Parents and grandparents buying online want a soft puppy that a child just steady on its feet can take for a walk. The product is a push-along plush puppy: the child pushes it by a rigid leash and its four legs trot as it goes. It should look and feel like a long-haired puppy and stand by itself when the child lets go. It must work straight from the parcel. A leg that comes off, an eye that pulls out or a mechanism that jams when a paw is held comes back as a return.

It is used indoors on hard floors and short carpet, among hair and fluff. It takes the leash that the brand already sells.

The maker is a toy factory with sewing, stuffing, moulding, printing and assembly rooms. Its suppliers offer electronics, die castings, sheet metal, wire goods, turned and headed parts, wood, packaging and trimmings.

| Target or limit | Value |
|---|---|
| Yearly volume | 100,000 |
| Length × width × height, without leash | up to 260 × 120 × 170 mm |
| Mass, without leash | up to 300 g |
| Pushing speed | 0.3 to 0.8 m/s |
| Full leg cycles over that range | 0.9 to 3.5 a second |
| Travel of each paw, fore and aft | at least 40 mm |
| Leash socket | 12 × 8 mm, 20 mm deep; a 1.2 × 2 mm key in one corner; catch 14 mm below the mouth |
| Child leaning on the leash | 50 N |
| Pull on a paw, across or along the toy, 10 s | 67 N |
| Pull on any small part | 90 N |
| Reachable gaps between hard moving parts | under 5 mm or over 12 mm |
| Drop on a hard floor | 0.85 m |

**Design reasoning**

## What the child does to it

Three cases size the toy.

- **A held paw while the toy is pushed.** With 50 N on the leash, tyres at a friction of 0.7 can put 0.7 × 52 N × 22 mm = 0.8 N·m into the drive.
- **A pulled paw.** 67 N at a hind sole, 89.4 mm below the hip, makes 6.0 N·m.
- **A pulled eye, nose or wheel,** at 90 N.

Walking itself needs little: I estimate 15 mN·m at the crank.

## Where the trot comes from

| Choice | Taken | Weighed against it |
|---|---|---|
| Power for the legs | Two wheels between the front paws drive a crank | A motor needs 0.015 N·m × 2π × 2.9/s = 0.27 W. With two AAA cells it adds about 45 g and leaves little or nothing of the 300 g, and the legs would not follow the push. Legs dragged by the floor swing back but nothing returns them. |
| Wheel to crank, 45 mm apart | 12-tooth pinion, three 14-tooth idlers, 24-tooth crank gear | A direct 2:1 pair needs a 60 mm crank gear. A single idler would be 33 mm across, in an arm 28 mm wide. |
| Hind legs | A rod from each shoulder to the hip | A second crank at the hip, 64 mm from the first, needs four or five more idlers. |
| Holding the legs | A spindle that snaps in | A screw leaves its head under the plush, so a seam must be closed after assembly. |

The wheels are 44 mm across. At 2:1 one leg cycle takes 2 × π × 44 = 276 mm of floor, so 0.3 to 0.8 m/s gives 1.1 to 2.9 cycles a second. At 1:1 it would be 5.8 at full speed.

## Four legs from two cranks

The cranks sit 180° apart on one shaft. Each has a 4 mm throw and pulls a 15 mm lever below the shoulder, which swings 31°. A pin above the shoulder drives the coupling rod to a pin below the hip, so the two legs of one side move against each other and diagonal legs move together. A front paw travels 2 × 84.5 × sin 15.5° = 45 mm.

The front paws swing about 2 mm clear of the floor. The hind paws slide on smooth soles and, with the wheels, are meant to let the toy stand alone.

## When a paw is held

Without a release, 0.8 N·m on the 4.5 mm pitch radius of the pinion is 178 N on a tooth. At module 0.75 and 4 mm face that is 178 / (4 × 0.75 × 0.245) = 242 MPa, far beyond acetal.

So the crank gear runs free on its shaft, and a spring presses its six 45° dogs into a hub. The spring gives 12 N. At 4.75 mm radius, with friction of 0.2, the dogs start to slip at 12 × 4.75 × 1.5 = 86 mN·m and are over at about 110. The tooth load then stays at 110 / 9 = 12 N, or 16 MPa.

| Axis | Needs | Has |
|---|---|---|
| Wheels | 7.5 mN·m, about 10 with gear losses | 0.7 × 2.35 N × 22 mm = 36 mN·m with all the weight on the tyres; 28% of it is enough |
| Crank | 15 mN·m | 86 mN·m before the clutch slips |
| Front paw | swings free | yields at 86 / 4 × 15 / 84.5 = 3.8 N in mid-stroke, and at more near its ends |

## When a paw is pulled

Each leg turns on an 18 mm rocker sleeve in two bearings 13 mm apart, one in the chassis and one in the cover. A sideways pull loads them with 6.0 N·m / 12.85 mm = 470 N each. The inner bearing alone, 3.8 mm long, would see about 2,400 N.

A fore-and-aft pull turns the lever against 7 mm pegs on the chassis, 1.5° beyond its swing, so the links don't carry it all. A pull straight outward also loads the snap's two 0.65 mm barbs; whether they hold 67 N is still to be worked out.

The leg cores are ribbed hat sections 12 mm deep at the thigh.

## A narrow gear case between two covers

The gears lie between two chassis halves, 16 mm wide together. The linkages run outside them, under a cover on each side, which brings the housing to 38 mm, or 42 mm over the bearing hubs. With only two shells, the crank shaft would have no bearing between its gear and its cranks.

The halves also form the leash socket, a horn for the head's filling, and the guards above the tyres. A lip between them keeps fluff from the gears.

## A coat that lets the legs turn

Each leg has plush panels of its own, and a flat lining sewn to the body round the spindle. One coat over everything would fold at each step. The price is a visible cleft at shoulder and haunch. Whether locks 3.2 mm high look and feel long-haired must be judged on a sewn sample.

The head is sewn on by a plush band and twists by hand, about 20° each way. Eyes and nose have stems melted over 15 mm washers behind the cloth: 90 N / 9.1 mm² = 10 MPa in the stem.

## Materials and processes at 100,000 a year

| Pieces | Material | Process | What it asks of the shape |
|---|---|---|---|
| Chassis halves, covers, wheels, leg cores, soles | ABS | Injection moulding | Even walls, draft, features along one pull |
| Eyes, nose | Black ABS | Injection moulding, then staking | A stem long enough to form its head |
| Tyres | TPE | Injection moulding | An inner groove shallow enough to strip off the core |
| Gears, clutch hub, cranks, rockers, links | Acetal | Injection moulding | Gates clear of thrust faces and dogs |
| Lock washers | PA6 | Injection moulding | Flange and hub in one pull |
| Axle, crank shaft | C10C steel, nickel plated | Cold heading, rolled knurls | Steps that fall away from one collar |
| Clutch spring | Spring steel | Coiling | Closed ends |
| Body, head, tail and leg panels, ears, neck band | Plush | Set over pads | Edges turned in for sewing |
| Linings, muzzle, patches | Short plush, woven polyester | Die cutting | Flat outlines |

I buy 18 screws 2.6 × 8, eight washer-head screws 2.6 × 6, three 2 × 12 pins and loose polyester fibre. There are no cells, cables or hoses.

## Order of assembly

1. Press the pinion on the axle. Load spring, gear and hub on the crank shaft.
2. Lay shafts, pins and idlers in the left chassis half, grease them and screw on the right half.
3. Press on wheels and cranks while an anvil can still back each shaft from its far side. Flats let the cranks on only when opposed.
4. Fit rockers, links and covers. Roll the bare mechanism, so that faults are found before it is dressed.
5. Sew and stuff the plush off the toy, draw the coat over the housing, snap in the legs and glue collar and hem.

The glued coat closes the toy for good: a faulty one is replaced, not repaired.

## Check against the brief

| Target | Verdict |
|---|---|
| 100,000 a year | Processes suit it; not costed |
| Size | Met: about 230 × 98 × 152 mm of 260 × 120 × 170; under 110 mm wide with the head twisted, and about 112 mm once the front paws stand further out |
| Mass | Estimated at 240 g, perhaps 270 g fully stuffed; to be weighed |
| Pushing speed, floors | To be tested, on smooth floors above all, as grip turns the legs |
| Leg cycles | Met: 1.1 to 2.9 a second, within 0.9 to 3.5 |
| Paw travel | **Missed** behind when all play adds up: 45 mm at the front and 47 mm behind, less over 1 mm for each joint's 0.2 mm of play; four joints lead to a front paw and seven to a hind one, which leaves about 40 and 39 mm, so the cranks' throw must be lengthened |
| Stands alone | Open: it rests on the wheels in front and hind soles 67 mm apart behind, but I have yet to work out that its centre of mass lies between them; to be tested with the leash plugged in |
| Leash socket | **Missed** at the mouth, which draft narrows to 11.8 mm at its sides and which must be opened to 12; depth, key and catch are as given |
| 50 N on the leash | To be tested; the axle sees 26 N × 3.5 mm / 2.15 mm³ = 42 MPa where its flat starts; the socket's walls under a slanting leash need a sum first |
| 67 N on a paw | **Not met yet**: by my estimate a chassis rib yields, see below; to be tested once it is stronger |
| 90 N on small parts | Stems have ample strength, at 10 MPa of ABS's 45; the cloth, the pressed wheels, the tyres and the glued soles are to be tested |
| Gaps | **Missed**: 7.2 mm from tyre to front sole; met above the tyres, where guards leave 4 mm |
| Drop | To be tested; a ring in each wheel meets the arm if the wheel is knocked inward |

**Gaps.** The bare belly would pass 7.8 mm from the tyre, and setting it back to 12 mm would run the cover's ledge into the crank. Instead, a curved wall on each chassis half follows the tyre at 4 mm wherever the belly is nearer than 12 mm; hair may gather on both sides of it and wind round the axle, so the toy must be run among hair. Opening the sole gap to 12 mm widens the toy by about 10 mm, and the paws' 2 mm of play asks for 4 mm more. The front paws must therefore move out 7 mm each, which makes 98 + 14 = 112 mm of the 120 mm allowed. How is still to be worked out: if the whole leg moves, its spindle grows by 7 mm and the flank must follow it; if only the paw does, core and panels need a bend.

**Paw pull.** I estimate a local peak of 62 MPa in a chassis rib, above the 45 MPa at which ABS yields in tension, though under the 68 MPa that it bears in bending. That is too thin, even for a short pull: the rib must be strengthened, or others set beside it, until the peak stays below 45 MPa. How much that takes is still to be worked out, as a stiffer rib also draws more of the load. As a lasting load a paw bears about 23 N.

**Gait.** The short hind soles roll on their edges at the ends of the swing, and the rump dips 1.5 mm.

The model that follows still lacks the wider-set front paws, the stronger rib, the longer crank throw and the opened socket mouth. I won't release it for tooling without all four.

design.py (build123d, millimetres) builds the pieces and their assembly, and ends with product, the parts list, where each made piece names the folder of its shop programs. Part 1 of 2:

FILE: design.py
"""Push-along plush puppy: two wheels turn a gear train, and two opposed cranks swing the four legs."""
import math
import random
from bisect import bisect
from functools import cache
from itertools import accumulate, product as combinations

from build123d import *

# Pieces are drawn as seen from the puppy's left: x rearward, y up, z outward. The housing's origin is the axle.
TILT = 9  # the housing is level on the leash, and sits back on the hind paws by this much
DRAFT, FINE_DRAFT, CORNER_R = 1, 0.6, 0.6
PLAY, END_PLAY, GRIP = 0.2, 0.3, 0.08  # running fits, and press fits on knurls that stand 0.1 a side over their seats

# Wheels
WHEEL_D, WHEEL_W, RIM_D = 44, 7, 36
WHEEL_WALL, WHEEL_HUB_D, WHEEL_RIBS, WHEEL_RIB_T = 1.8, 7, 10, 1.3
LAND_R, TYRE_STRETCH = 12.5, 0.4  # the ring that meets the arm when a wheel is knocked aside; the tyre's 2 % of stretch
BEAD_W, BEAD_TOP, BEAD_H = 3, 1.4, 0.6  # the rim's ridge that keeps the tyre on
JOINT_W, JOINT_DEEP, TREAD_R = 0.9, 1.5, 2.5  # the open line between disc and tyre; the tyre's shoulders
# Both shafts step up toward a collar, so that each bore clears every knurl on the way to its own seat
AXLE_L, WHEEL_SEAT_D, AXLE_D, PINION_SEAT_D, AXLE_COLLAR_D, COLLAR_T = 26.6, 3, 3.5, 3.8, 5.5, 1.3
CRANK_SEAT_D, CLUTCH_SEAT_D, GEAR_SEAT_D, SPRING_COLLAR_D = 4.5, 5.2, 6, 10
SHAFT_EDGE, SHAFT_FILLET, AXLE_FLAT_X, CRANK_FLAT_X = 0.4, 0.2, 1.1, 1.6  # the flats stand so far from the axes

# Gear train, 2 to 1: one stride to 276 mm of floor
MODULE, PRESSURE_ANGLE, BACKLASH, FACE, ROOT_R = 0.75, 20, 0.15, 4, 0.25
PINION_TEETH, IDLER_TEETH, CRANK_TEETH = 12, 14, 24
PINION_W, PINION_HUB_D, IDLER_W, IDLER_BOSS_D, IDLER_PIN_D, IDLER_PIN_L = 5, 6, 4.4, 5, 2, 12
ARM_ANGLE, ARM_R = 53, 14
TRAIN = (PINION_TEETH, IDLER_TEETH, IDLER_TEETH, IDLER_TEETH, CRANK_TEETH)


def polar(r, angle):
    return Vector(r * math.cos(math.radians(angle)), r * math.sin(math.radians(angle)))


*IDLERS_AT, CRANK_AT = (polar(r, ARM_ANGLE) for r in accumulate(MODULE * (a + b) / 2 for a, b in zip(TRAIN, TRAIN[1:])))

# Overload clutch: 12 N on six 45 degree dogs starts to slip at 85 mN m and is over at 110; walking takes about 15
DOGS, DOG_H, DOG_TOP, DOG_R, DOG_L = 6, 0.8, 0.8, 4.75, 2.5
CLUTCH_D, CLUTCH_T, CLUTCH_END, GEAR_WEB, GEAR_HUB_D = 14, 2, 5.3, 1.3, 8.2
SPRING_D, SPRING_WIRE, SPRING_COILS, SPRING_FREE = 10, 0.8, 1.5, 8.2
SPRING_Z = COLLAR_T - CLUTCH_END
SPRING_L = FACE / 2 - GEAR_WEB - SPRING_Z

# Housing: corners as (x, y, radius); all above the belly is under the coat
HOUSING = [(22, 21, 3), (53, 21, 4), (58, 27, 4), (85, 27, 3), (88, 60, 20), (88, 95, 14), (-23, 89, 16), (-23, 47, 8), (13, 27, 6)]
CHASSIS_W, WALL, FLOOR, LIP_W, LIP_H = 8, 1.8, 1.5, 0.8, 1.2  # of each half
COVER_Z, COVER_WALL, COVER_ROOF, COVER_EDGE = 19, 1.5, 1.5, 2
LEDGE_W, LEDGE_X = 1.2, -15  # the ledge inside each cover's rim takes the thrust of a bent leg; it ends short of the shoulder's lever
GUARD_GAP, GUARD_T, GUARD_ENDS, GUARD_Z = 4, 1.6, (36, 91), 16.5  # a wall so far from the tyre; between these headings from the axle the belly is nearer to it than 12 mm
BLOCK_X, BLOCK_L, BLOCK_TOP = 23, 30, 112
SOCKET_X, SOCKET_L, SOCKET_W, SOCKET_DEEP, SOCKET_WALL = 28, 12, 8, 20, 2  # for the keyed plug of the leash, an accessory that is left out
FIN = [(84, 33, 0), (106, 45, 2), (106, 53, 0.5), (111, 53, 0.8), (105, 67, 1), (102, 66, 1), (102, 48, 1.5), (85, 42, 0)]
FIN_T = 6
RECESS_AT, RECESS_L, RECESS_W = (60.5, 46), 13, 6  # round the cover screw that shows at the coat's hem
VENT_AT, VENT_L, VENT_W = (81, 31.5), 3.5, 3
RIB_T, RIBS = 1.2, [((44, 22), (44, 91)), ((2, 59), (87, 59)), ((3, 34), (3, 59))]  # the last backs the cover's post behind the shoulder

# Screws for plastics
SCREW_D, SCREW_L, PILOT_D, CLEAR_D, BOSS_D, HEAD_D, HEAD_H = 2.6, 8, 2.1, 2.8, 5.5, 4.9, 2.16
WELL_D, WELL_BOSS_D, SEAT_T, SPIGOT_H = 5.6, 8.6, 1.8, 1
LINK_SCREW_L, LINK_FLANGE_D, FLANGE_T = 6, 7, 0.6
CHASSIS_SCREWS = [polar(-9.7, ARM_ANGLE), (44, 28), (76, 36), (52, 82), (-6, 47), (10, 82), (46, 103)]
COVER_SCREWS = [(58, 46), (5, 54.5), (60, 85), (80, 50), (-18, 74)]  # two flank each leg's bearing, so that a bent leg can't prise the cover off
POST_Z = 14.6

# Leg linkage: 31 degrees of swing. Legs, bearings, stops and crank shaft are sized for a toy's test pull of 67 N on a paw
SHOULDER_AT, HIP_AT = Vector(-7, 64), Vector(74, 80)
THROW, LEVER, LINK_L, ROD_L = 4, 15, 42.2, 71.3
LEVER_LEAD = 30  # each lever stands this far ahead of its leg
STOP_GAP, STOP_D, STOP_CORE_D = 1.5, 7, 4  # the pegs stand this many degrees beyond the swing, so that a forced leg meets them within the linkage's play
CRANK_ANGLE = 86  # of the left crank; the right one is opposite
CRANK_D, JOURNAL_D, JOURNAL_Z = 10, 8, 5.9
PIN_D, EYE_D, LINK_W, LINK_T, SPINE = 5.4, 9, 6, 3, 2
LEVER_Z, LINK_Z, PIN_Z = 8.4, 11.2, 14.5
# Each rocker is a sleeve that runs in two bearings 13 mm apart, in the chassis and in the cover
HUB_D, THRUST_D, BEARING_D, COVER_HUB_D, BEARING_Z, HUB_Z, ROCKER_Z, ROCKER_FLOOR = 18, 19.8, 21.2, 22.6, 4.5, 21, 2.2, 2.2
# A leg's hollow spindle fills that sleeve, is keyed by a hexagon and snaps over a split stud with about 35 N, at 3 % of strain
SPINDLE_D, SPINDLE_BORE, HEX_AF, HEX_BORE, HEX_Z, CATCH_T = 15.4, 11, 12.6, 8, 12.5, 1.6
STUD_D, STUD_W, STUD_SLOT, BARB, BARB_LAND, BARB_L, BARB_ANGLE = 6.4, 5, 1.7, 0.65, 0.4, 2.2, 25
BARB_Z = HEX_Z + PLAY / 2

# Leg cores and soles, from each leg's pivot
CORE_Z, CORE_T, CORE_WALL = 29.5, 1.8, 1.6  # a hat section, its brim against the sleeve's lining
CORE_DEEP, CORE_BELLY, BELLY_Y = 8, 12, -34  # its depth at the sole, and above this height
FRONT_L = 84.5  # the front paws swing just clear of the floor
HIND_L = WHEEL_D / 2 + HIP_AT.rotate(Axis.Z, -TILT).Y
SOLE_D, SOLE_H, SOLE_WALL, TENON_W, TENON_L, MORTISE_WALL = 22, 3.5, 1.8, 8, 6, 1.4
FRONT_CORE = [(5.5, -50, 20), (8.3, 8.3, 7.5), (-8.3, 8.3, 7.5), (-5.5, -50, 20)]  # from the tenon up, round the hub and down again
FRONT_BRIM = [(6, -75, 1), (6.2, -50, 20), (11.3, -24, 20), (11.3, 9.5, 9), (-11.3, 9.5, 9), (-11.3, -24, 20), (-6.2, -50, 20), (-6, -75, 1)]
HIND_CORE = [(16, -70, 8), (16, -44, 15), (8.3, -4, 10), (8.3, 8.3, 7.5), (-8.3, 8.3, 7.5), (-8, -14, 20), (5, -46, 10), (4.5, -60, 6), (-3.5, -67, 3)]
HIND_BRIM = [(7, -80, 1), (19, -71, 8), (20, -44, 15), (11.5, 9.5, 9), (-12, 9.5, 9), (-12.5, -14, 20), (3, -45, 10), (3.2, -60, 6), (-6, -69.5, 3), (-6, -80, 1)]
FRONT_RIBS = [((-9, -22), (9, -22)), ((-9, -40), (9, -40)), ((-9, -58), (9, -58))]
HIND_RIBS = [((-9, -12), (15, -26)), ((15, -28), (0, -38)), ((0, -37), (18, -50)), ((18, -52), (0, -64))]  # zigzag, as the bent leg twists
ANKLE_AT, ANKLE_L, ANKLE_W, ANKLE_ANGLE, ANKLE_Z = (4, -70), 11, 3.2, -20, 47.5  # the hind core's lug, bare above the paw

# Neck, from the floor under the axle: the head is sewn to the body by a band of plush, and its filling sits on a horn of the chassis
NECK_Y, HEAD_COCK, NECK_RANGE = 91, 17, 20
NECK_R, NECK_L, NECK_HOLE_D = 27, 6, 42
HORN_X, HORN_W = -40, 16  # a box as wide as the chassis, screwed at its tip

# The legs turn in panels of their own, whose linings are sewn to the flanks, where one slack coat would fold
CLOTH, PILE, TUFT_W, TUFT_L, MESH = 1, 3.2, 5.2, 8.5, 1.6
ALLOWANCE, ALLOWANCE_T = 3.5, 0.4  # every seam's edge is sheared to the knit, and turned in this far past the backing: about 6 mm from the outside
HEM_Y, HEM_H, BACK_Y = 58, 7, 125  # the belly hem, the height of its band that is glued round the housing, and the top of the socket's collar
CUFF_D, CUFF_RISE = 17, 0.8
FIBRE = 0.04  # g/cm3 of the polyester fibre that is blown into head, body, tail and legs
# Rows give the cloth's backing under the pile
BODY = [  # x, bottom, top, half width, fullness below and above
    (-16, 64, 118, 27, 2, 2), (-12, 61, 118.5, 25.5, 2.8, 2.5), (-7, 60, 119, 24, 3.8, 3.1), (0, 60, 119, 24, 4.5, 3.2), (20, 60, 119.5, 24, 4.5, 3), (36, 60, 120, 24, 4.5, 2.8),
    (60, 60, 120.5, 24, 4.5, 2.8), (80, 60, 120.5, 24, 4.5, 2.9), (93, 60, 119, 23.5, 4.5, 3.1), (100, 62, 117, 22.5, 4, 3), (106, 75, 115, 19.5, 3, 2.8), (110, 82, 113, 16, 2.5, 2.5),
    (115, 87, 111, 12, 2.3, 2.3)]
CHEST_X = BODY[0][0] - CLOTH
NAPE_X = CHEST_X - NECK_L
HEAD = [  # x and y of the throat line, x and y of the crown line, half width, fullness
    (NAPE_X - CLOTH, 64, NAPE_X - CLOTH, 134, 27, 2.4), (-27, 65, -26.5, 140.5, 25.5, 2.4), (-31, 67.5, -31, 145.5, 24.5, 2.4), (-36, 70, -38, 148, 24.5, 2.4), (-42, 72, -48, 146, 24.5, 2.4),
    (-48, 72, -59, 138, 23.5, 2.4), (-54, 71, -66, 125, 21, 2.3), (-59, 70, -68, 112, 17.5, 2.2), (-65, 71, -72, 107, 16, 2.2), (-71, 73.5, -75, 102, 13.5, 2.2),
    (-75, 76, -77, 99, 11.5, 2.1), (-78, 77.5, -78, 97, 9.8, 2)]
TAIL_X = BODY[-1][0] + CLOTH
TAIL = [(TAIL_X + CLOTH, 88.5, 110.5, 11, 2.2), (120, 90, 113, 11, 2.2), (125, 93, 122, 12, 2.2), (130, 96, 127, 12.5, 2.2), (136, 99, 128, 12, 2.2),
        (141, 104, 125, 9.5, 2.2), (144, 109, 121, 5.5, 2.1), (145.5, 113, 117, 2, 2)]
EAR = [  # y, front, rear, depth, fullness
    (-63.5, -3, 3, 1.5, 2), (-61, -9, 9, 4, 2.3), (-54, -16, 16, 6, 2.5), (-45, -20, 20, 7.5, 2.5), (-30, -20, 20, 8, 2.5), (-14, -18, 18, 7, 2.5), (-5, -15, 15, 5, 2.5),
    (0, -9, 9, 3, 2.3), (2, -3, 3, 1.5, 2)]
EAR_AT, EAR_FLARE, LINING_T = (-37, 141, 23.1), 16, 1
EAR_SEAT_AT, EAR_SEAT_R = (-39, 128), 13  # the smooth land that the ear is sewn to
SEAM_Z = CORE_Z  # of the sleeves
FLANK_Z = SEAM_Z - LINING_T
FRONT_LEG = [  # y, front, rear, depth outside, depth inside, fullness; the paw's pile clears the wheel by 4.8, and all the play takes up 2
    (SOLE_H + CLOTH - FRONT_L, -11, 11, 12.5, 5, 2.2), (-77, -14, 14, 14, 5.5, 2.2), (-71, -17, 17, 15, 5.5, 2.3), (-63, -13.5, 16, 14.5, 5.5, 2.3), (-56, -10, 14, 13.5, 4.5, 2.3),
    (-50, -10, 16, 14, 4.5, 2.3), (-43, -12, 17, 14.5, 4.5, 2.3), (-35, -14, 16, 15, 2.5, 2.4), (-26, -15, 17, 15, 2.5, 2.5), (-12, -15.5, 19, 15, 2.5, 2.6), (2, -15.5, 21, 15, 2.5, 2.6),
    (12, -12.5, 19, 12.5, 2.5, 2.3), (19, -5, 14, 6, 2.5, 2), (21, 2, 8, 2.5, 2.5, 2)]
HIND_LEG = [  # as FRONT_LEG
    (SOLE_H + CLOTH - HIND_L, -11.5, 12, 12.5, 6.5, 2.2), (-82, -14.5, 17, 14, 8, 2.3), (-77, -17, 22, 15, 9, 2.4), (-71, -14, 26, 15, 9, 2.4), (-66, -9.5, 28, 15, 8, 2.4),
    (-61, -3.5, 29, 14.5, 6, 2.4), (-54, -1, 30, 14.5, 5.5, 2.4), (-47, -2, 30, 14.5, 5.5, 2.4), (-39, -6, 29, 15, 3.5, 2.4), (-27, -16, 26, 15, 2.5, 2.4), (-18, -24, 23, 15, 2.5, 2.4),
    (-6, -31, 20, 15, 2.5, 2.5), (7, -32, 17, 14.5, 2.5, 2.6), (16, -27, 10, 10, 2.5, 2.3), (21, -19, 1, 5, 2.5, 2), (23, -12, -6, 2.5, 2.5, 2)]
FRONT_INSEAM, HIND_INSEAM = -35, -39  # the inner panels end at these rows, under the belly; flat linings go on from there

# Face, deep in the pile
EYE_NEAR, EYE_DOME_D, EYE_DOME_H, EYE_RIM, EYE_SUNK = (-60, 117, 14), 8, 2.2, 0.5, 1.2
NOSE_L, NOSE_W, NOSE_H = 11, 8, 3.5
MUZZLE_D, MUZZLE_HOLE_D = 19, 12.5  # the nose stands on a whole panel, sewn behind a hole that its washer can't pass
PATCH_D = 17  # woven, so that its hole doesn't stretch as the knit does
STEM_D, LOCK_D, LOCK_FLANGE, LOCK_T, LOCK_BITE = 3.5, 15, 1.4, 3, 0.3
STAKE_D, STAKE_H = 6.2, 1.6  # the stems are melted over their washers, to bear a pull of 90 N
STEM_L = CLOTH + LINING_T - LOCK_BITE + LOCK_T
NOSE_AT = (HEAD[-1][0], (HEAD[-1][1] + HEAD[-1][3]) / 2)

UP = (Align.CENTER, Align.CENTER, Align.MIN)
INNER_Z = CHASSIS_W - FLOOR
ROOF_Z = COVER_Z - COVER_ROOF
WHEEL_Z = CHASSIS_W + END_PLAY
NECK_IN_HOUSING = Rot(0, 0, TILT) * Pos(0, NECK_Y - WHEEL_D / 2)
HOUSING_IN_BODY = Pos(0, WHEEL_D / 2) * Rot(0, 0, -TILT)


# ---------------------------------------------------------------- features that many pieces share
def lean(height, draft=DRAFT):
    return abs(height) * math.tan(math.radians(draft))


def outline(corners):
    """A sketch through corners (x, y, radius)."""
    with BuildSketch() as sketch:
        with BuildLine():
            Polyline(*[c[:2] for c in corners], close=True)
        make_face()
        for x, y, r in corners:
            if r:
                fillet(sketch.vertices().sort_by_distance((x, y))[0], r)
    face = sketch.face()
    return face if face.normal_at().Z > 0 else -face


def inset(face, amount):
    return Face(face.outer_wire().offset_2d(-amount))


def post(d, root, tip, draft=DRAFT, mode=Mode.ADD):
    """A boss, or a hole, of diameter d at z = root that narrows toward z = tip."""
    start = Plane((0, 0, root), x_dir=(1, 0, 0), z_dir=(0, 0, tip - root))
    height = abs(tip - root)
    add(Solid.make_cone(d / 2, d / 2 - lean(height, draft), height, start) if draft else Solid.make_cylinder(d / 2, height, start), mode=mode)


def bore(d, start, end, lead_in=0.3, draft=0):
    """A hole from z = start to z = end, with a chamfer at its mouth."""
    post(d, start, end, draft, Mode.SUBTRACT)
    if lead_in:
        post(d + 2 * lead_in, start, start + math.copysign(lead_in + lean(2 * lead_in, draft), end - start), 45, Mode.SUBTRACT)


def raise_up(face, root, tip, draft=DRAFT, mode=Mode.ADD):
    """The face drawn from z = root to z = tip, narrowing by the draft."""
    face = Pos(0, 0, root) * face
    extrude(face if face.normal_at().Z * (tip - root) > 0 else -face, abs(tip - root), taper=draft, mode=mode)


def strip(a, b, width):
    """A rectangle from a to b."""
    a, b = Vector(a), Vector(b)
    return Pos((a + b) / 2) * Rot(0, 0, heading(a, b)) * Face.make_rect((b - a).length, width)


def heading(a, b):
    return math.degrees(math.atan2(b.Y - a.Y, b.X - a.X))


def round_floor(part, z, r):
    """Rounds the inside corner between a room's floor at z and its wall."""
    fillet(part.faces().filter_by(Plane.XY).filter_by_position(Axis.Z, z - 0.01, z + 0.01)[0].outer_wire().edges(), r)


def other_side(part):
    with BuildPart() as mirrored:
        add(part)
        mirror(about=Plane.XY, mode=Mode.REPLACE)
    return mirrored.part


# ---------------------------------------------------------------- chassis and covers
@cache
def chassis_outline():
    with BuildSketch() as sketch:
        add(outline(HOUSING))
        housing_corners = sketch.vertices()
        with Locations(NECK_IN_HOUSING * Pos(HORN_X / 2, 0)):
            horn = SlotCenterToCenter(-HORN_X, HORN_W)
        with Locations(Pos(CRANK_AT / 2) * Rot(0, 0, ARM_ANGLE)):
            SlotCenterToCenter(CRANK_AT.length, 2 * ARM_R)
        add(outline([(BLOCK_X, HIP_AT.Y, 0), (BLOCK_X + BLOCK_L, HIP_AT.Y, 0), (BLOCK_X + BLOCK_L, BLOCK_TOP, 1), (BLOCK_X, BLOCK_TOP, 1)]))
        fillet([v for v in sketch.vertices() if HOUSING[0][1] - 0.1 < v.Y < BLOCK_TOP - 2 and min(v.distance_to(c) for c in housing_corners + horn.vertices()) > 0.1], 1)
    return sketch.face()


def socket_mouth():
    return strip((SOCKET_X + SOCKET_L / 2, BLOCK_TOP - 2 * WALL), (SOCKET_X + SOCKET_L / 2, BLOCK_TOP + 1), SOCKET_L)


def chassis_screws():
    return [*CHASSIS_SCREWS, (NECK_IN_HOUSING * Pos(HORN_X, 0)).position]


def stop_pegs():
    """Two at each leg, either side of the lever that carries the coupling rod; they meet its straight flanks."""
    aside = STOP_GAP + math.degrees(math.asin((EYE_D + STOP_D) / 2 / LEVER))
    return [pivot + polar(LEVER, end + way * aside) for pivot, pin in ((SHOULDER_AT, 2), (HIP_AT, 3)) for end, way in zip(stroke(pin, pivot), (-1, 1))]


def chassis_half(has_pilots):
    """Half of the gear case with the arm, the tyre's guard, the neck's horn, the leash block, the rump fin, and the inner bearings of one side's legs."""
    floor, boss_z = BLOCK_TOP - SOCKET_DEEP, PINION_W / 2 + COLLAR_T + PLAY
    with BuildPart() as half:
        raise_up(chassis_outline(), 0, CHASSIS_W)
        chamfer(half.faces().sort_by(Axis.Z)[-1].edges(), 0.5)
        raise_up(outline(FIN), 0, FIN_T / 2)
        raise_up(guard(), 0, GUARD_Z, FINE_DRAFT)
        raise_up(inset(chassis_outline(), WALL), 0, INNER_Z, mode=Mode.SUBTRACT)
        round_floor(half, INNER_Z, CORNER_R)
        for a, b in RIBS:
            raise_up(strip(a, b, RIB_T), INNER_Z, BEARING_Z, FINE_DRAFT)
        # Leash socket: two walls and a floor, two rails, a key in one corner and a ridge for the plug's catch
        for x in (SOCKET_X - SOCKET_WALL / 2, SOCKET_X + SOCKET_L + SOCKET_WALL / 2):
            raise_up(strip((x, floor - 1), (x, BLOCK_TOP - 1), SOCKET_WALL), INNER_Z, 0)
        raise_up(strip((BLOCK_X + 1, floor - WALL / 2), (BLOCK_X + BLOCK_L + 1, floor - WALL / 2), WALL), INNER_Z, 0)
        for x in (SOCKET_X + SOCKET_L / 3, SOCKET_X + SOCKET_L * 2 / 3):
            raise_up(strip((x, floor - 1), (x, BLOCK_TOP - 1), RIB_T), INNER_Z, SOCKET_W / 2, 0)
        with Locations((SOCKET_X + SOCKET_L + 0.4, floor + 6)):
            post(2, INNER_Z, 0)
        if has_pilots:
            raise_up(strip((SOCKET_X, floor - 1), (SOCKET_X, BLOCK_TOP - 2 * WALL), 2 * RIB_T), INNER_Z, SOCKET_W / 4)
        # Bearings of the axle, the idlers, the cranks and the rockers
        post(WHEEL_HUB_D, INNER_Z, boss_z)
        bore(AXLE_D + PLAY, boss_z, CHASSIS_W)
        with Locations(*IDLERS_AT):
            post(IDLER_BOSS_D, INNER_Z, IDLER_W / 2 + PLAY)
            bore(IDLER_PIN_D + PLAY / 2, IDLER_W / 2 + PLAY, IDLER_PIN_L / 2 + PLAY)
        with Locations(CRANK_AT):
            post(JOURNAL_D + 2 * WALL, INNER_Z, JOURNAL_Z, 0)
            bore(JOURNAL_D + PLAY, CHASSIS_W, JOURNAL_Z)
        with Locations(SHOULDER_AT, HIP_AT):
            post(BEARING_D, INNER_Z, BEARING_Z)
            post(BEARING_D, CHASSIS_W, LEVER_Z - 0.1, 0)
            bore(HUB_D + PLAY, LEVER_Z - 0.1, BEARING_Z, draft=FINE_DRAFT)
        # The legs' stops, cored from the inside, and the cover's posts and ledge
        with Locations(*stop_pegs()):
            post(STOP_D, CHASSIS_W, LINK_Z - END_PLAY)
            post(STOP_CORE_D, INNER_Z, LINK_Z - END_PLAY - FLOOR, mode=Mode.SUBTRACT)
        with Locations(*COVER_SCREWS):
            post(BOSS_D, CHASSIS_W, POST_Z)
            bore(PILOT_D, POST_Z, INNER_Z, draft=FINE_DRAFT)
        ledge = inset(cover_outline(), COVER_WALL + PLAY / 2) - inset(cover_outline(), COVER_WALL + PLAY / 2 + LEDGE_W) - strip((LEDGE_X, 50), (LEDGE_X - 20, 50), 30)
        raise_up(ledge.face(), CHASSIS_W, CHASSIS_W + LIP_H, 0)
        # The joint between the halves: screws from the right through spigoted bosses, and a lip all round
        with Locations(*chassis_screws()):
            if has_pilots:
                post(BOSS_D, INNER_Z, -SPIGOT_H)
                bore(PILOT_D, -SPIGOT_H, SCREW_L - SEAT_T - SPIGOT_H + 0.7, draft=FINE_DRAFT)
            else:
                post(WELL_BOSS_D, INNER_Z, 0)
                post(WELL_D, CHASSIS_W, SPIGOT_H + SEAT_T, mode=Mode.SUBTRACT)
                bore(BOSS_D - PLAY / 2, 0, SPIGOT_H)
                bore(CLEAR_D, SPIGOT_H + SEAT_T, SPIGOT_H, 0)
        lip = inset(chassis_outline(), WALL - LIP_W - 0.1 * (not has_pilots)) - inset(chassis_outline(), WALL + 0.1 * (not has_pilots))
        raise_up(lip.face(), 0, -LIP_H if has_pilots else LIP_H + 0.1, 0, Mode.ADD if has_pilots else Mode.SUBTRACT)
        raise_up(socket_mouth(), -LIP_H, SOCKET_W / 2, mode=Mode.SUBTRACT)
    return half.part


def make_left_chassis():
    return chassis_half(True)


def make_right_chassis():
    return other_side(chassis_half(False))


def cover_outline():
    return inset(outline(HOUSING), lean(CHASSIS_W))


def guard():
    """A curved wall that keeps fingers from between belly and tyre."""
    with BuildSketch() as sketch:
        add(outline([(0, 0, 0), *(tuple(polar(WHEEL_D, angle)) for angle in GUARD_ENDS)]))
        Circle(WHEEL_D / 2 + GUARD_GAP + GUARD_T, mode=Mode.INTERSECT)
        Circle(WHEEL_D / 2 + GUARD_GAP, mode=Mode.SUBTRACT)
        fillet(sketch.vertices(), CORNER_R)
    return sketch.face()


@cache
def make_left_cover():
    """The tray over one side's linkage, with the outer bearings of its legs; its lower part is the bare belly."""
    seat = POST_Z + SEAT_T
    with BuildPart() as cover:
        raise_up(cover_outline(), CHASSIS_W, COVER_Z)
        fillet(cover.faces().sort_by(Axis.Z)[-1].edges(), COVER_EDGE)
        raise_up(inset(cover_outline(), COVER_WALL), CHASSIS_W, ROOF_Z, mode=Mode.SUBTRACT)
        round_floor(cover, ROOF_Z, CORNER_R)
        with Locations(SHOULDER_AT, HIP_AT):
            post(COVER_HUB_D, COVER_Z, HUB_Z)
            bore(HUB_D + PLAY, ROOF_Z, HUB_Z, draft=FINE_DRAFT)
        raise_up(Pos(*RECESS_AT) * Face.make_rect(RECESS_L + 3, RECESS_W + 3), ROOF_Z, POST_Z, 0)
        with Locations(*COVER_SCREWS):
            post(WELL_BOSS_D, ROOF_Z, POST_Z - SPIGOT_H)
            post(WELL_D, COVER_Z, seat, mode=Mode.SUBTRACT)
            bore(BOSS_D, POST_Z - SPIGOT_H, POST_Z)
            bore(CLEAR_D, seat, POST_Z, 0)
        raise_up(Pos(*RECESS_AT) * Face.make_rect(RECESS_L, RECESS_W), COVER_Z, seat, mode=Mode.SUBTRACT)
        raise_up(Pos(*VENT_AT) * Face.make_rect(VENT_L, VENT_W), COVER_Z, ROOF_Z, 0, Mode.SUBTRACT)
    return cover.part


def make_right_cover():
    return other_side(make_left_cover())


# ---------------------------------------------------------------- wheels and gears
def flatted(d, flat_x):
    """The bore for a shaft with one flat."""
    with BuildSketch() as sketch:
        Circle(d / 2)
        with Locations((flat_x + PLAY / 4 + 1, 0)):
            Rectangle(2, d, mode=Mode.SUBTRACT)
    return sketch.face()


def rim_ridge(r):
    return [(r, (WHEEL_W - BEAD_W) / 2), (r + BEAD_H, (WHEEL_W - BEAD_TOP) / 2), (r + BEAD_H - lean(BEAD_TOP), (WHEEL_W + BEAD_TOP) / 2), (r, (WHEEL_W + BEAD_W) / 2)]


def make_wheel():
    r, web = RIM_D / 2, WHEEL_W - WHEEL_WALL
    with BuildPart() as wheel:
        with BuildSketch(Plane.XZ):
            joint = [(r, WHEEL_W - JOINT_DEEP), (r - JOINT_W, WHEEL_W - JOINT_DEEP), (r - JOINT_W - lean(JOINT_DEEP), WHEEL_W)]
            Polygon((0, 0), (r - 0.3, 0), (r, 0.3), *rim_ridge(r), *joint, (0, WHEEL_W), align=None)
        revolve(axis=Axis.Z)
        post(RIM_D - 2 * WHEEL_WALL - JOINT_W, 0, web, mode=Mode.SUBTRACT)
        round_floor(wheel, web, CORNER_R)
        post(2 * LAND_R + WHEEL_RIB_T, web, 0, FINE_DRAFT)
        post(2 * LAND_R - WHEEL_RIB_T + 2 * lean(web, FINE_DRAFT), 0, web, FINE_DRAFT, Mode.SUBTRACT)
        post(WHEEL_HUB_D, web, 0)
        for k in range(WHEEL_RIBS):
            raise_up(strip(polar(WHEEL_HUB_D / 2 - 1, k * 360 / WHEEL_RIBS), polar(r - 1, k * 360 / WHEEL_RIBS), WHEEL_RIB_T), web, 0, FINE_DRAFT)
        raise_up(flatted(WHEEL_SEAT_D - GRIP / 2, AXLE_FLAT_X), 0, AXLE_L / 2 - WHEEL_Z, 0, Mode.SUBTRACT)
        post(WHEEL_SEAT_D + 0.6, 0, 0.8, 45, Mode.SUBTRACT)
    return wheel.part


def make_tyre():
    """As moulded, before it is stretched on the rim."""
    r = RIM_D / 2 - TYRE_STRETCH
    with BuildPart() as tyre:
        with BuildSketch(Plane.XZ) as section:
            Polygon((r, 0), (WHEEL_D / 2, 0), (WHEEL_D / 2, WHEEL_W), (r, WHEEL_W), *rim_ridge(r)[::-1], align=None)
            fillet(section.vertices().group_by(Axis.X)[-1], TREAD_R)
        revolve(axis=Axis.Z)
    return tyre.part


def stepped(steps, end):
    """The corners (r, z) of a shaft from z = -end to end; steps: each diameter, and where it ends."""
    starts = [-end, *(z for _, z in steps)]
    (first, _), *side, (last, _) = [(d / 2, z) for (d, to), start in zip(steps, starts) for z in (start, to)]
    return [(0, -end), (first - SHAFT_EDGE, -end), (first, SHAFT_EDGE - end), *side, (last, end - SHAFT_EDGE), (last - SHAFT_EDGE, end), (0, end)]


def axle_profile():
    seat, hub = PINION_W / 2, PINION_W / 2 + COLLAR_T
    return stepped([(WHEEL_SEAT_D, -CHASSIS_W), (AXLE_D, -hub), (AXLE_COLLAR_D, -seat), (PINION_SEAT_D, hub), (AXLE_D, CHASSIS_W), (WHEEL_SEAT_D, AXLE_L / 2)], AXLE_L / 2)


def make_axle():
    """Straight-knurled under the pinion, which stops on the collar; diamond-knurled under both wheels, with flats for when one is twisted against the other."""
    with BuildPart() as axle:
        with BuildSketch(Plane.XZ):
            Polygon(*axle_profile(), align=None)
        revolve(axis=Axis.Z)
        with Locations(*[(AXLE_FLAT_X + 1, 0, way * AXLE_L / 2) for way in (1, -1)]):
            Box(2, WHEEL_SEAT_D, AXLE_L - 2 * WHEEL_Z, mode=Mode.SUBTRACT)
    return axle.part


def toothed(count):
    """An involute wheel's outline, with a tooth on +x."""
    pitch, angle = MODULE * count / 2, math.radians(PRESSURE_ANGLE)
    base, tip, root = pitch * math.cos(angle), pitch + MODULE, pitch - 1.25 * MODULE

    def half(r):
        roll = math.acos(min(base / r, 1))
        return math.degrees((math.pi * MODULE - BACKLASH) / 4 / pitch + math.tan(angle) - angle - math.tan(roll) + roll)

    with BuildSketch() as sketch:
        with BuildLine():
            for k in range(count):
                mid, step = 360 * k / count, 360 / count
                for way in (1, -1):
                    Line(polar(root, mid + way * half(base)), polar(base, mid + way * half(base)))
                    Spline(*[polar(r, mid + way * half(r)) for r in (base + (tip - base) * f for f in (0, 0.2, 0.55, 1))])
                RadiusArc(polar(tip, mid - half(tip)), polar(tip, mid + half(tip)), -tip)
                RadiusArc(polar(root, mid + half(base)), polar(root, mid + step - half(base)), -root)
        make_face()
        fillet([v for v in sketch.vertices() if math.hypot(v.X, v.Y) < root + 0.01], ROOT_R)
    return sketch.face()


def make_pinion():
    with BuildPart() as pinion:
        raise_up(toothed(PINION_TEETH), -PINION_W / 2, PINION_W / 2, 0)
        post(PINION_HUB_D, PINION_W / 2, PINION_W / 2 + COLLAR_T, 0)
        bore(PINION_SEAT_D - GRIP, -PINION_W / 2, PINION_W / 2 + COLLAR_T)
    return pinion.part


def make_idler():
    with BuildPart() as idler:
        raise_up(toothed(IDLER_TEETH), -FACE / 2, FACE / 2, 0)
        post(IDLER_BOSS_D - 0.5, -IDLER_W / 2, IDLER_W / 2, 0)
        bore(IDLER_PIN_D + PLAY, IDLER_W / 2, -IDLER_W / 2)
    return idler.part


def dogs(length, mode):
    """Ridges with 45 degree flanks round the crank gear's face."""
    for k in range(DOGS):
        with BuildSketch(Plane.YZ.rotated((0, 0, 360 * k / DOGS)).offset(DOG_R)) as ridge:
            with Locations((0, FACE / 2)):
                Trapezoid(DOG_TOP + 2 * DOG_H, DOG_H, 45, align=(Align.CENTER, Align.MIN))
        extrude(ridge.sketch, length / 2, both=True, mode=mode)


def make_crank_gear():
    """Free on its shaft; the spring in its pocket presses its dogs into the clutch hub."""
    with BuildPart() as gear:
        raise_up(toothed(CRANK_TEETH), -FACE / 2, FACE / 2, 0)
        post(CLUTCH_D - 1.5, -FACE / 2, FACE / 2 - GEAR_WEB, mode=Mode.SUBTRACT)
        round_floor(gear, FACE / 2 - GEAR_WEB, CORNER_R)
        post(GEAR_HUB_D, FACE / 2 - GEAR_WEB, SPRING_Z + DOG_H + 0.5, FINE_DRAFT)
        dogs(DOG_L, Mode.ADD)
        bore(GEAR_SEAT_D + PLAY, FACE / 2, SPRING_Z, 0.2)
    return gear.part


def make_clutch_hub():
    """Pressed up to the shaft's shoulder, which sets the spring; the left crank backs it."""
    with BuildPart() as hub:
        post(CLUTCH_D, FACE / 2, FACE / 2 + CLUTCH_T, 0)
        post(JOURNAL_D, FACE / 2 + CLUTCH_T, CLUTCH_END)
        dogs(DOG_L + PLAY, Mode.SUBTRACT)
        bore(CLUTCH_SEAT_D - GRIP, FACE / 2, CLUTCH_END, SHAFT_FILLET)
    return hub.part


def make_clutch_spring():
    with BuildPart() as spring:
        Cylinder(SPRING_D / 2, SPRING_L, align=UP)
        Hole(SPRING_D / 2 - SPRING_WIRE)
    return spring.part


def crank_shaft_profile():
    end = LINK_Z - PLAY
    return stepped([(CRANK_SEAT_D, -CLUTCH_END), (SPRING_COLLAR_D, SPRING_Z), (GEAR_SEAT_D, FACE / 2), (CLUTCH_SEAT_D, CLUTCH_END), (CRANK_SEAT_D, end)], end)


def make_crank_shaft():
    """Its collar seats the spring. Knurled under the clutch hub and both cranks; one flat at each end, on opposite sides, lets the cranks on only opposed."""
    with BuildPart() as shaft:
        with BuildSketch(Plane.XZ):
            Polygon(*crank_shaft_profile(), align=None)
        revolve(axis=Axis.Z)
        with Locations(*[(way * (CRANK_FLAT_X + 1), 0, way * LINK_Z) for way in (1, -1)]):
            Box(2, CRANK_SEAT_D, 2 * (LINK_Z - CLUTCH_END), mode=Mode.SUBTRACT)
    return shaft.part


# ---------------------------------------------------------------- linkage
def link_pin(root):
    """The pin that a link's eye turns on, with the pilot for its screw."""
    post(PIN_D, LINK_Z, PIN_Z, FINE_DRAFT)
    bore(PILOT_D, PIN_Z, root)


def make_crank():
    """Its hub is the journal in the chassis, and its web the thrust face. The bore's flat runs right to the mouth, so it starts at one angle only."""
    with BuildPart() as crank:
        with BuildSketch(Plane.XY.offset(WHEEL_Z)):
            with Locations((THROW / 2, 0)):
                SlotCenterToCenter(THROW, CRANK_D)
        extrude(amount=LINK_Z - WHEEL_Z)
        post(JOURNAL_D, WHEEL_Z, CLUTCH_END, 0)
        raise_up(flatted(CRANK_SEAT_D - GRIP, CRANK_FLAT_X), CLUTCH_END, LINK_Z, 0, Mode.SUBTRACT)
        chamfer(crank.faces().sort_by(Axis.Z)[0].edges(), 0.3)
        with Locations((THROW, 0)):
            link_pin(WHEEL_Z)
    return crank.part


def hexagon(across):
    with BuildSketch() as sketch:
        RegularPolygon(across / 2, 6, major_radius=False)
    return sketch.face()


def barb_reliefs():
    """Under the stud's barbs, and on through the rocker's floor."""
    with BuildPart() as reliefs:
        post(STUD_D + 4, ROCKER_Z, BARB_Z, 0)
        Box(STUD_W, HUB_D, HUB_Z, align=UP, mode=Mode.INTERSECT)
        post(STUD_D, BARB_Z, ROCKER_Z, FINE_DRAFT, Mode.SUBTRACT)
    return reliefs.solids()


def split_stud():
    with BuildPart() as stud:
        post(STUD_D + 2 * BARB, ROCKER_Z + ROCKER_FLOOR, BARB_Z + BARB_LAND, 0)
        post(STUD_D + 2 * BARB, BARB_Z + BARB_LAND, BARB_Z + BARB_LAND + BARB_L, BARB_ANGLE)
        raise_up(Face.make_rect(STUD_W, HUB_D), ROCKER_Z + ROCKER_FLOOR, HUB_Z, FINE_DRAFT, Mode.INTERSECT)
        raise_up(Face.make_rect(HUB_D, STUD_SLOT + 2 * lean(HUB_Z - ROCKER_Z, FINE_DRAFT)), HUB_Z, ROCKER_Z, FINE_DRAFT, Mode.SUBTRACT)
    return stud.part


def rocker(pins):
    """A lever on a sleeve, shut in between chassis and cover; the leg's spindle plugs into it."""
    floor, stud, reliefs = ROCKER_Z + ROCKER_FLOOR, split_stud(), barb_reliefs()
    with BuildPart() as part:
        with BuildSketch(Plane.XY.offset(LEVER_Z)):
            Circle(BEARING_D / 2)
            with Locations(*[(x / 2, 0) for x in pins]):
                SlotCenterToCenter(LEVER, EYE_D)
        extrude(amount=LINK_Z - LEVER_Z, taper=DRAFT)
        post(HUB_D, LEVER_Z, ROCKER_Z, FINE_DRAFT)
        post(THRUST_D, LINK_Z, ROOF_Z - PLAY, FINE_DRAFT)
        post(HUB_D, ROOF_Z - PLAY, HUB_Z, FINE_DRAFT)
        chamfer([*part.faces().sort_by(Axis.Z)[0].edges(), *part.faces().sort_by(Axis.Z)[-1].edges()], 0.3)
        bore(SPINDLE_D - 2 * lean(CORE_Z - HUB_Z, FINE_DRAFT) + PLAY / 2, HUB_Z, HEX_Z, draft=FINE_DRAFT)
        raise_up(hexagon(HEX_AF + PLAY / 2), HEX_Z, floor, FINE_DRAFT, Mode.SUBTRACT)
        add(stud)
        add(reliefs, mode=Mode.SUBTRACT)
        with Locations(*[(x, 0) for x in pins]):
            link_pin(LEVER_Z)
    return part.part


def make_shoulder_rocker():
    return rocker((LEVER, -LEVER))


def make_hip_rocker():
    return rocker((LEVER,))


def link(length):
    """The spine keeps it from buckling when a leg is forced."""
    top = LINK_Z + 0.1 + LINK_T
    with BuildPart() as part:
        with BuildSketch(Plane.XY.offset(LINK_Z + 0.1)) as plan:
            add(strip((0, 0), (length, 0), LINK_W))
            with Locations((0, 0), (length, 0)):
                Circle(EYE_D / 2)
            fillet([v for v in plan.vertices() if abs(abs(v.Y) - LINK_W / 2) < 0.01], 4)
        extrude(amount=LINK_T)
        raise_up(strip((EYE_D / 2 + 1, 0), (length - EYE_D / 2 - 1, 0), SPINE), top, top + SPINE, 2)
        with Locations((0, 0), (length, 0)):
            bore(PIN_D + PLAY, LINK_Z + 0.1, PIN_Z)
    return part.part


def make_drive_link():
    return link(LINK_L)


def make_coupling_rod():
    return link(ROD_L)


# ---------------------------------------------------------------- legs
def leg_outline(corners, length):
    x, end = TENON_W / 2, SOLE_WALL - length
    return outline([*corners, (-x, end + TENON_L + 3, 5), (-x, end, 0), (x, end, 0), (x, end + TENON_L + 3, 5)])


def crown(face, length, below=0, draft=FINE_DRAFT):
    """The face, raised from a core's brim to its back, which falls from the thigh to the tenon."""
    back = [(length, CORE_BELLY), (BELLY_Y, CORE_BELLY), (SOLE_WALL + TENON_L - length, CORE_DEEP), (-length, CORE_DEEP)]
    with BuildPart() as part:
        raise_up(face, CORE_Z, CORE_Z + CORE_BELLY + 1, draft)
        with BuildSketch(Plane.YZ):
            Polygon((-length, 0), (length, 0), *[(y, CORE_Z + z - below) for y, z in back], align=None)
        extrude(amount=length, both=True, mode=Mode.INTERSECT)
    return part.part


def leg_core(corners, brim, length, ribs, lug=None):
    """A ribbed hat section with a tenon for the sole. The spindle runs on through it between both walls; its catch plate snaps under the rocker's barbs."""
    plan, tip = leg_outline(corners, length), ROCKER_Z + ROCKER_FLOOR + END_PLAY
    with BuildSketch() as room:
        add(inset(plan, CORE_WALL))
        with Locations((0, -SPINDLE_D / 2 + 0.3)):
            Rectangle(2 * HUB_D, 2 * HUB_D, align=(Align.CENTER, Align.MIN), mode=Mode.SUBTRACT)
        for a, b in ribs:
            add(strip(a, b, RIB_T), mode=Mode.SUBTRACT)
    body, pockets = crown(plan, length), [crown(face, length, CORE_T) for face in room.faces()]
    with BuildPart() as core:
        add(body)
        raise_up(outline(brim), CORE_Z, CORE_Z + CORE_T, 0)
        if lug:
            raise_up(lug, CORE_Z + CORE_T, ANKLE_Z, FINE_DRAFT)
        add(pockets, mode=Mode.SUBTRACT)
        post(SPINDLE_D, CORE_Z, HEX_Z, FINE_DRAFT)
        raise_up(hexagon(HEX_AF), HEX_Z, tip, FINE_DRAFT)
        chamfer(core.faces().sort_by(Axis.Z)[0].edges(), 0.4)
        post(SPINDLE_BORE, CORE_Z + CORE_BELLY, HEX_Z, FINE_DRAFT, Mode.SUBTRACT)
        bore(HEX_BORE, tip, HEX_Z - CATCH_T, draft=FINE_DRAFT)
        bore(STUD_D + PLAY, HEX_Z - CATCH_T, HEX_Z)
    return core.part


def make_front_core():
    return leg_core(FRONT_CORE, FRONT_BRIM, FRONT_L, FRONT_RIBS)


def ankle(grow=0):
    with BuildSketch() as sketch:
        with Locations(Pos(*ANKLE_AT) * Rot(0, 0, ANKLE_ANGLE)):
            SlotOverall(ANKLE_L + 2 * grow, ANKLE_W + 2 * grow)
    return sketch.face()


@cache
def make_left_hind_core():
    return leg_core(HIND_CORE, HIND_BRIM, HIND_L, HIND_RIBS, ankle())


def make_right_hind_core():
    return other_side(make_left_hind_core())


def make_sole():
    """A smooth dish that slides on the floor; toward the ends of the swing it rolls on its edge, and the rump dips 1.5 mm.
    Its mortise passes through the closed end of the sleeve, which it traps. z is up."""
    r, edge = SOLE_D / 2, SOLE_D / 2 - SOLE_H
    rise = HIND_L - math.sqrt(HIND_L ** 2 - edge ** 2)
    mortise = Face.make_rect(TENON_W + 0.1, CORE_DEEP + 0.1)
    with BuildPart() as sole:
        with BuildSketch(Plane.XZ):
            with BuildLine():
                ball = RadiusArc((0, 0), (edge, rise), -HIND_L)
                TangentArc((edge, rise), (r, SOLE_H), tangent=ball % 1)
                Polyline((r, SOLE_H), (r - SOLE_WALL, SOLE_H), (edge, SOLE_WALL + 0.3), (edge - 2, SOLE_WALL), (0, SOLE_WALL), (0, 0))
            make_face()
        revolve(axis=Axis.Z)
        raise_up(inset(mortise, -MORTISE_WALL), SOLE_WALL - 0.5, SOLE_WALL + TENON_L)
        raise_up(inset(mortise, -0.1), SOLE_WALL + TENON_L, SOLE_WALL, 0.8, Mode.SUBTRACT)
    return sole.part


# ---------------------------------------------------------------- plush
def upright(rows):
    return [(x, low, x, high, *more) for x, low, high, *more in rows]


def level(rows, depth=3):
    return [(r[1], r[0], r[2], r[0], r[depth], r[-1]) for r in rows]


def eased(ribs, mesh):
    """An even number of ribs at equal steps, on curves that pass through the given ones and never overshoot them."""
    steps = [max(math.dist(a[:2], b[:2]), math.dist(a[2:4], b[2:4])) for a, b in zip(ribs, ribs[1:])]
    rates = [[(v - u) / h for u, v in zip(a, b)] for a, b, h in zip(ribs, ribs[1:], steps)]
    slopes = [rates[0], *([2 * p * q / (p + q) if p * q > 0 else 0 for p, q in zip(a, b)] for a, b in zip(rates, rates[1:])), rates[-1]]
    starts, count = [0, *accumulate(steps)], 2 * round(sum(steps) / mesh / 2) + 1
    for i in range(count + 1):
        k = min(bisect(starts, starts[-1] * i / count), len(steps)) - 1
        t, h = (starts[-1] * i / count - starts[k]) / steps[k], steps[k]
        yield [(1 + 2 * t) * (1 - t) ** 2 * a + t * (1 - t) ** 2 * h * p + t * t * (3 - 2 * t) * b + t * t * (t - 1) * h * q
               for a, b, p, q in zip(ribs[k], ribs[k + 1], slopes[k], slopes[k + 1])]


def arch(rib, count):
    """Evenly spaced points over half a superellipse, from seam to seam; its two sides may differ in fullness."""
    a, b, depth = Vector(*rib[:2]), Vector(*rib[2:4]), rib[4]
    turns = [(math.pi * (1 - math.cos(math.pi * k / 120)) / 2, rib[5] if k < 60 else rib[-1]) for k in range(1, 120)]
    fine = [a, *((a + b) / 2 + (a - b) / 2 * math.copysign(abs(math.cos(t)) ** (2 / full), math.cos(t)) + Vector(0, 0, depth * math.sin(t) ** (2 / full)) for t, full in turns), b]
    run = [0, *accumulate((q - p).length for p, q in zip(fine, fine[1:]))]
    spots = [(bisect(run, s := run[-1] * k / count) - 1, s) for k in range(1, count)]
    return [a, *(fine[i] + (fine[i + 1] - fine[i]) * ((s - run[i]) / (run[i + 1] - run[i])) for i, s in spots), b]


def backing(ribs, mesh=MESH):
    """A net of points on the smooth inside of a panel."""
    count = round(max(math.dist(r[:2], r[2:4]) + 1.3 * r[4] + 2 * PILE for r in ribs) / mesh)
    return [arch(rib, count) for rib in eased(ribs, mesh)]


def outward(net):
    """The way out at each point: level along the seam, and round the two flat ends by a blunted mitre."""
    ways = []
    for i, row in enumerate(net):
        before, after = net[max(i - 1, 0)], net[min(i + 1, len(net) - 1)]
        across = [Vector(0, 0, 1), *(b - a for a, b in zip(row, row[2:])), Vector(0, 0, -1)]
        ways.append([u.cross(b - a).normalized() for u, a, b in zip(across, before, after)])
    sign = math.copysign(1, ways[len(net) // 2][len(net[0]) // 2].Z)
    ways = [[n * sign for n in row] for row in ways]
    for i, way in ((0, -sign), (-1, sign)):
        end = Vector(0, 0, 1).cross(net[i][-1] - net[i][0]).normalized() * way
        ways[i] = [end + (n - end * n.dot(end)).normalized() * min(math.tan(math.radians(n.get_angle(end)) / 2), 0.7) for n in ways[i]]
    return ways


def moved(net, ways, by):
    return [[p + n * by(p) for p, n in zip(row, normals)] for row, normals in zip(net, ways)]


def eased_seam(net):
    """Rounds the valleys between the tufts along the seam, where the cloth can't fold tightly."""
    between = [[q + (p + r - q * 2) * (ramp(q.Z, 3, 0.5) / 4) for p, q, r in zip(*rows)] for rows in zip(net, net[1:], net[2:])]
    return [net[0], *between, net[-1]]


def tufts(net):
    """The pile's height, 0 to 1, at any point of a panel: locks that lie downward, set first along the seam and then between."""
    dice, roots = random.Random(1), {}

    def near(p):
        at = (p.X / TUFT_W, p.Y / TUFT_L, max(p.Z - MESH, 0) / TUFT_W)
        cell = tuple(math.floor(v) for v in at)
        found = [r for step in combinations((-1, 0, 1), repeat=3) for r in roots.get(tuple(c + s for c, s in zip(cell, step)), ())]
        return at, cell, found

    def height(p):
        (x, y, z), _, found = near(p)
        locks = (tall * math.exp(-((x - a - slant * (y - b)) ** 2 + ((y - b) * (0.8 if y > b else 1.25)) ** 2 + (z - c) ** 2) / 0.2) for a, b, c, tall, slant in found)
        return math.tanh(1.3 * sum(locks))

    field = [p for row in net for p in row[1:-1]]
    random.Random(2).shuffle(field)
    for p in [p for row in net for p in (row[0], row[-1])] + field:
        at, cell, found = near(p)
        if all(math.dist(at, r[:3]) > 0.95 for r in found):
            roots.setdefault(cell, []).append((*at, dice.uniform(0.7, 1.1), dice.uniform(-0.7, 0.7)))
    return height


def closed(skin):
    """The solid between a skin, its two flat ends and the seam's plane."""
    edges = skin.edges().sort_by(lambda e: (e @ 0.5).Z)
    chords = [Edge.make_line(e @ 0, e @ 1) for e in edges[2:]]
    return Solid(Shell([skin, *(Face(Wire([e, c])) for e, c in zip(edges[2:], chords)), Face(Wire([*edges[:2], *chords]))]))


def end_planes(net):
    return [Plane(row[0], z_dir=(row[-1] - row[0]).cross(Vector(0, 0, 1))) for row in (net[0], net[-1])]


def lofted(net):
    """Through every row of a net. Close ribs lead the loft out past both ends, and it is cut off there."""
    lead = lambda a, b: [[p + (p - q) * (k / 24) for p, q in zip(a, b)] for k in range(1, 11)]
    rows = [*lead(net[0], net[1])[::-1], *net, *lead(net[-1], net[-2])]
    skin = Shell.make_loft([Wire([Edge.make_spline(row, parameters=list(range(len(row))))]) for row in rows]).faces()[0]
    for end in end_planes(net):
        skin = max(skin.split(end, Keep.ALL), key=lambda face: face.area)
    return closed(skin)

def plush(ribs, pile=lambda p: 1, to_cuff=lambda p: math.inf, lift=lambda p: 0):
    """The outside of a tufted panel, and the pad that fills it. pile gives the share of the tufts' height at a point;
    to_cuff gives its distance from the nearest cuff or sewing land, where the cloth runs up smoothly; lift flattens a seat."""
    net = backing(ribs)
    height, ends = tufts(net), end_planes(net)

    def rise(p):
        gap, to_end = to_cuff(p), min(abs((p - end.origin).dot(end.z_dir)) for end in ends)
        return CLOTH / 2 + lift(p) + PILE * ramp(to_end, 0, 4) * (height(p) * pile(p) * ramp(gap, 1, 4.5) + CUFF_RISE * ramp(gap, 3.5, -2.5))

    middle = eased_seam(moved(net, outward(net), rise))
    ways = outward(middle)
    return [lofted(moved(middle, ways, lambda p: side * CLOTH / 2)) for side in (1, -1)]


def stuffing(ribs):
    """The room in a panel, within its seam allowances."""
    even, inner = list(eased(ribs, MESH / 3)), []
    ends = [Edge.make_line(rib[:2], rib[2:4]) for rib in (ribs[0], ribs[-1])]
    for before, rib, after in zip(even, even[1:], even[2:]):
        a, b = Vector(rib[:2]), Vector(rib[2:4])
        across = (b - a).normalized()
        seams = [(Vector(after[k:k + 2]) - Vector(before[k:k + 2])).normalized() for k in (0, 2)]
        first, second = (ALLOWANCE / max(across.cross(seam).length, 0.6) for seam in seams)
        if (b - a).length > first + second + ALLOWANCE and min(end.distance_to((a + b) / 2) for end in ends) > 0.8 * ALLOWANCE:
            inner.append((*tuple(a + across * first)[:2], *tuple(b - across * second)[:2], *rib[4:]))
    return closed(Face.make_surface_from_array_of_points(backing(inner), tol=0.05, min_deg=3))


def ramp(value, start, end):
    t = min(max((value - start) / (end - start), 0), 1)
    return t * t * (3 - 2 * t)


def seam_face(solid):
    return -solid.faces().filter_by(Plane.XY)[0]


def panel(ribs, outside, pad, cuffs=(), pegs=(), low=(-200, -200), high=(200, 200, 200)):
    """Cloth over a pad, its edge tucked under as the seam allowance, and trimmed between low and high.
    Each cuff is a pair: its outside, and the peg on the pad that forms it; the other pegs keep holes open. Gives the cloth and the pad."""
    foot = seam_face(stuffing(ribs))
    with BuildPart() as form:
        add(pad)
        Box(800, 800, 2 * ALLOWANCE_T, mode=Mode.SUBTRACT)
        extrude(foot, ALLOWANCE_T, dir=(0, 0, 1))
        for peg in (*pegs, *(peg for _, peg in cuffs)):
            add(peg)
    with BuildPart() as cloth:
        add([outside, *(cuff for cuff, _ in cuffs)])
        add(form.part, mode=Mode.SUBTRACT)
        with Locations(low):
            Box(high[0] - low[0], high[1] - low[1], high[2], align=Align.MIN, mode=Mode.INTERSECT)
    return cloth.part, form.part


def rod(d, origin, way, length):
    return Solid.make_cylinder(d / 2, length, Plane(origin, z_dir=way))


def pivots():
    return [(HOUSING_IN_BODY * Pos(p)).position for p in (SHOULDER_AT, HIP_AT)]


def collar(grow):
    """Round the leash block."""
    with BuildPart() as part:
        with Locations(HOUSING_IN_BODY * Pos(BLOCK_X + BLOCK_L / 2, BLOCK_TOP - 4)):
            Box(BLOCK_L + 2 * grow, 20, 2 * (CHASSIS_W + grow))
        fillet([e for e in part.edges() if abs(e.length - 20) < 0.01], 0.5 + grow)
    return part.part


def casing(grow=0):
    """The room that the left half of the housing takes in the coat."""
    with BuildPart() as part:
        raise_up(HOUSING_IN_BODY * inset(outline(HOUSING), -grow - 0.02), 0, COVER_Z + grow + 0.02, 0)
        fillet(part.faces().sort_by(Axis.Z)[-1].edges(), COVER_EDGE + grow)
    return part.part


def hem_band(grow):
    """Round the housing, where the coat ends."""
    shell = casing(grow)
    with BuildPart() as part:
        add(shell)
        with Locations((0, HEM_Y)):
            Box(400, 2 * (HEM_H + grow), 400, mode=Mode.INTERSECT)
    return part.part


@cache
def body_panel():
    hubs = [[rod(CUFF_D + 2 * grow, p + Vector(0, 0, CHASSIS_W), (0, 0, 1), FLANK_Z) for grow in (CLOTH, 0)] for p in pivots()]
    pegs = [rod(NECK_HOLE_D, (CHEST_X + 8, NECK_Y, 0), (-1, 0, 0), 13), Solid.extrude(HOUSING_IN_BODY * outline(HOUSING), (0, 0, CHASSIS_W))]

    def to_cuff(p):
        q = Vector(p.X, p.Y - WHEEL_D / 2).rotate(Axis.Z, TILT)
        to_block = max(abs(q.X - BLOCK_X - BLOCK_L / 2) - BLOCK_L / 2, p.Z - CHASSIS_W, NECK_Y - p.Y)
        return min(to_block, *((q - pivot).length - CUFF_D / 2 for pivot in (SHOULDER_AT, HIP_AT)))

    cloth = plush(upright(BODY), lambda p: ramp(p.Y, HEM_Y + 4, HEM_Y + 9), to_cuff)
    cuffs = [*hubs, (collar(CLOTH), collar(0)), (hem_band(CLOTH), hem_band(0))]
    return panel(upright(BODY), *cloth, cuffs, pegs, (CHEST_X, HEM_Y), (200, BACK_Y, FLANK_Z))


@cache
def neck_panel():
    """A ring about z, both edges turned in; they are sewn to the chest and to the nape. Gives the cloth and the pad."""
    rows = [(x, -NECK_R, NECK_R, NECK_R, 2) for x in (CLOTH, NECK_L / 2, NECK_L - CLOTH)]
    outside, pad = plush(upright(rows), lambda p: 1.8)
    with BuildPart() as form:
        add(pad, rotation=(0, -90, 0))
        mirror(about=Plane.YZ)
        post(NECK_HOLE_D, 0, NECK_L + 3 * CLOTH, 0)
    with BuildPart() as band:
        add(outside, rotation=(0, -90, 0))
        mirror(about=Plane.YZ)
        add(form.part, mode=Mode.SUBTRACT)
    return band.part, form.part


@cache
def eye_seat():
    """On the outside of the left cheek's cloth, z outward."""
    net = backing(HEAD)
    p, n = min(((p, n) for row, ways in zip(net, outward(net)) for p, n in zip(row, ways)), key=lambda pair: (pair[0] - Vector(EYE_NEAR)).length)
    return Plane(p + n * (CLOTH - EYE_SUNK), z_dir=n)


@cache
def head_panel():
    eye, way, tip = eye_seat().origin, eye_seat().z_dir, NOSE_AT[0] - CLOTH
    pegs = [rod(NECK_HOLE_D, (NAPE_X - 10, NECK_Y, 0), (1, 0, 0), 15), rod(MUZZLE_HOLE_D, (*NOSE_AT, 0), (-1, 0, 0), 5), rod(MUZZLE_D, (*NOSE_AT, 0), (1, 0, 0), 7)]
    pile = lambda p: ramp((p - eye).length, 4.5, 8)
    to_ear = lambda p: math.dist((p.X, p.Y), EAR_SEAT_AT) - EAR_SEAT_R
    lift = lambda p: ((eye - p).dot(way) - CLOTH) * ramp((p - eye).length, PATCH_D, PATCH_D / 2)
    return panel(HEAD, *plush(HEAD, pile, to_ear, lift), (), pegs, (tip, 0), (NAPE_X, 200, 200))


@cache
def tail_panel():
    return panel(upright(TAIL), *plush(upright(TAIL)))


@cache
def ear_plush():
    return plush(level(EAR))


@cache
def ear_panel():
    return panel(level(EAR), *ear_plush())


def leg_length(hind):
    return HIND_L if hind else FRONT_L


def inseam_end(hind):
    return HIND_INSEAM if hind else FRONT_INSEAM


def sleeve_ribs(hind, inner):
    rows = HIND_LEG if hind else FRONT_LEG
    return level([row for row in rows if row[0] <= inseam_end(hind)], 4) if inner else level(rows)


def mortise_room(hind, inner):
    """What a sole's mortise takes of the paw, as seen from the seam."""
    with BuildPart() as part:
        with Locations((0, SOLE_WALL - leg_length(hind), (-1 if inner else 1) * CORE_DEEP / 2)):
            Box(TENON_W + 2 * MORTISE_WALL + PLAY, 2 * TENON_L + PLAY, CORE_DEEP + 2 * MORTISE_WALL + PLAY)
    return part.part


@cache
def sleeve_plush(hind, inner):
    ribs, top = sleeve_ribs(hind, inner), inseam_end(hind)

    def to_ankle(p):
        q = (p - Vector(ANKLE_AT)).rotate(Axis.Z, -ANKLE_ANGLE)
        return math.hypot(max(abs(q.X) - (ANKLE_L - ANKLE_W) / 2, 0), q.Y) - ANKLE_W / 2 if hind and not inner else math.inf

    return plush(ribs, lambda p: ramp(p.Y, top - 1, top - 10) if inner else 1, to_ankle)


@cache
def sleeve_panel(hind, inner):
    """The outer panel runs up over the shoulder or haunch; both close under the paw, round the sole's mortise."""
    outside, pad = sleeve_plush(hind, inner)
    top = outside.bounding_box().max.Z
    window = [[Solid.extrude(Pos(0, 0, 2) * ankle(grow), (0, 0, top + 3)) for grow in (CLOTH, 0)]] if hind and not inner else []
    return panel(sleeve_ribs(hind, inner), outside, pad, window, [mortise_room(hind, inner)], high=(200, 200, top + 0.05))


def lining(outside, above=-200, hole_d=0):
    """Flat short plush, cut to a panel's seam, that closes its back and is sewn to its allowance."""
    with BuildPart() as part:
        with BuildSketch():
            add(seam_face(outside))
            with Locations((0, above)):
                Rectangle(400, 400, align=(Align.CENTER, Align.MIN), mode=Mode.INTERSECT)
            if hole_d:
                Circle(hole_d / 2, mode=Mode.SUBTRACT)
        extrude(amount=LINING_T, dir=(0, 0, -1))
    return part.part
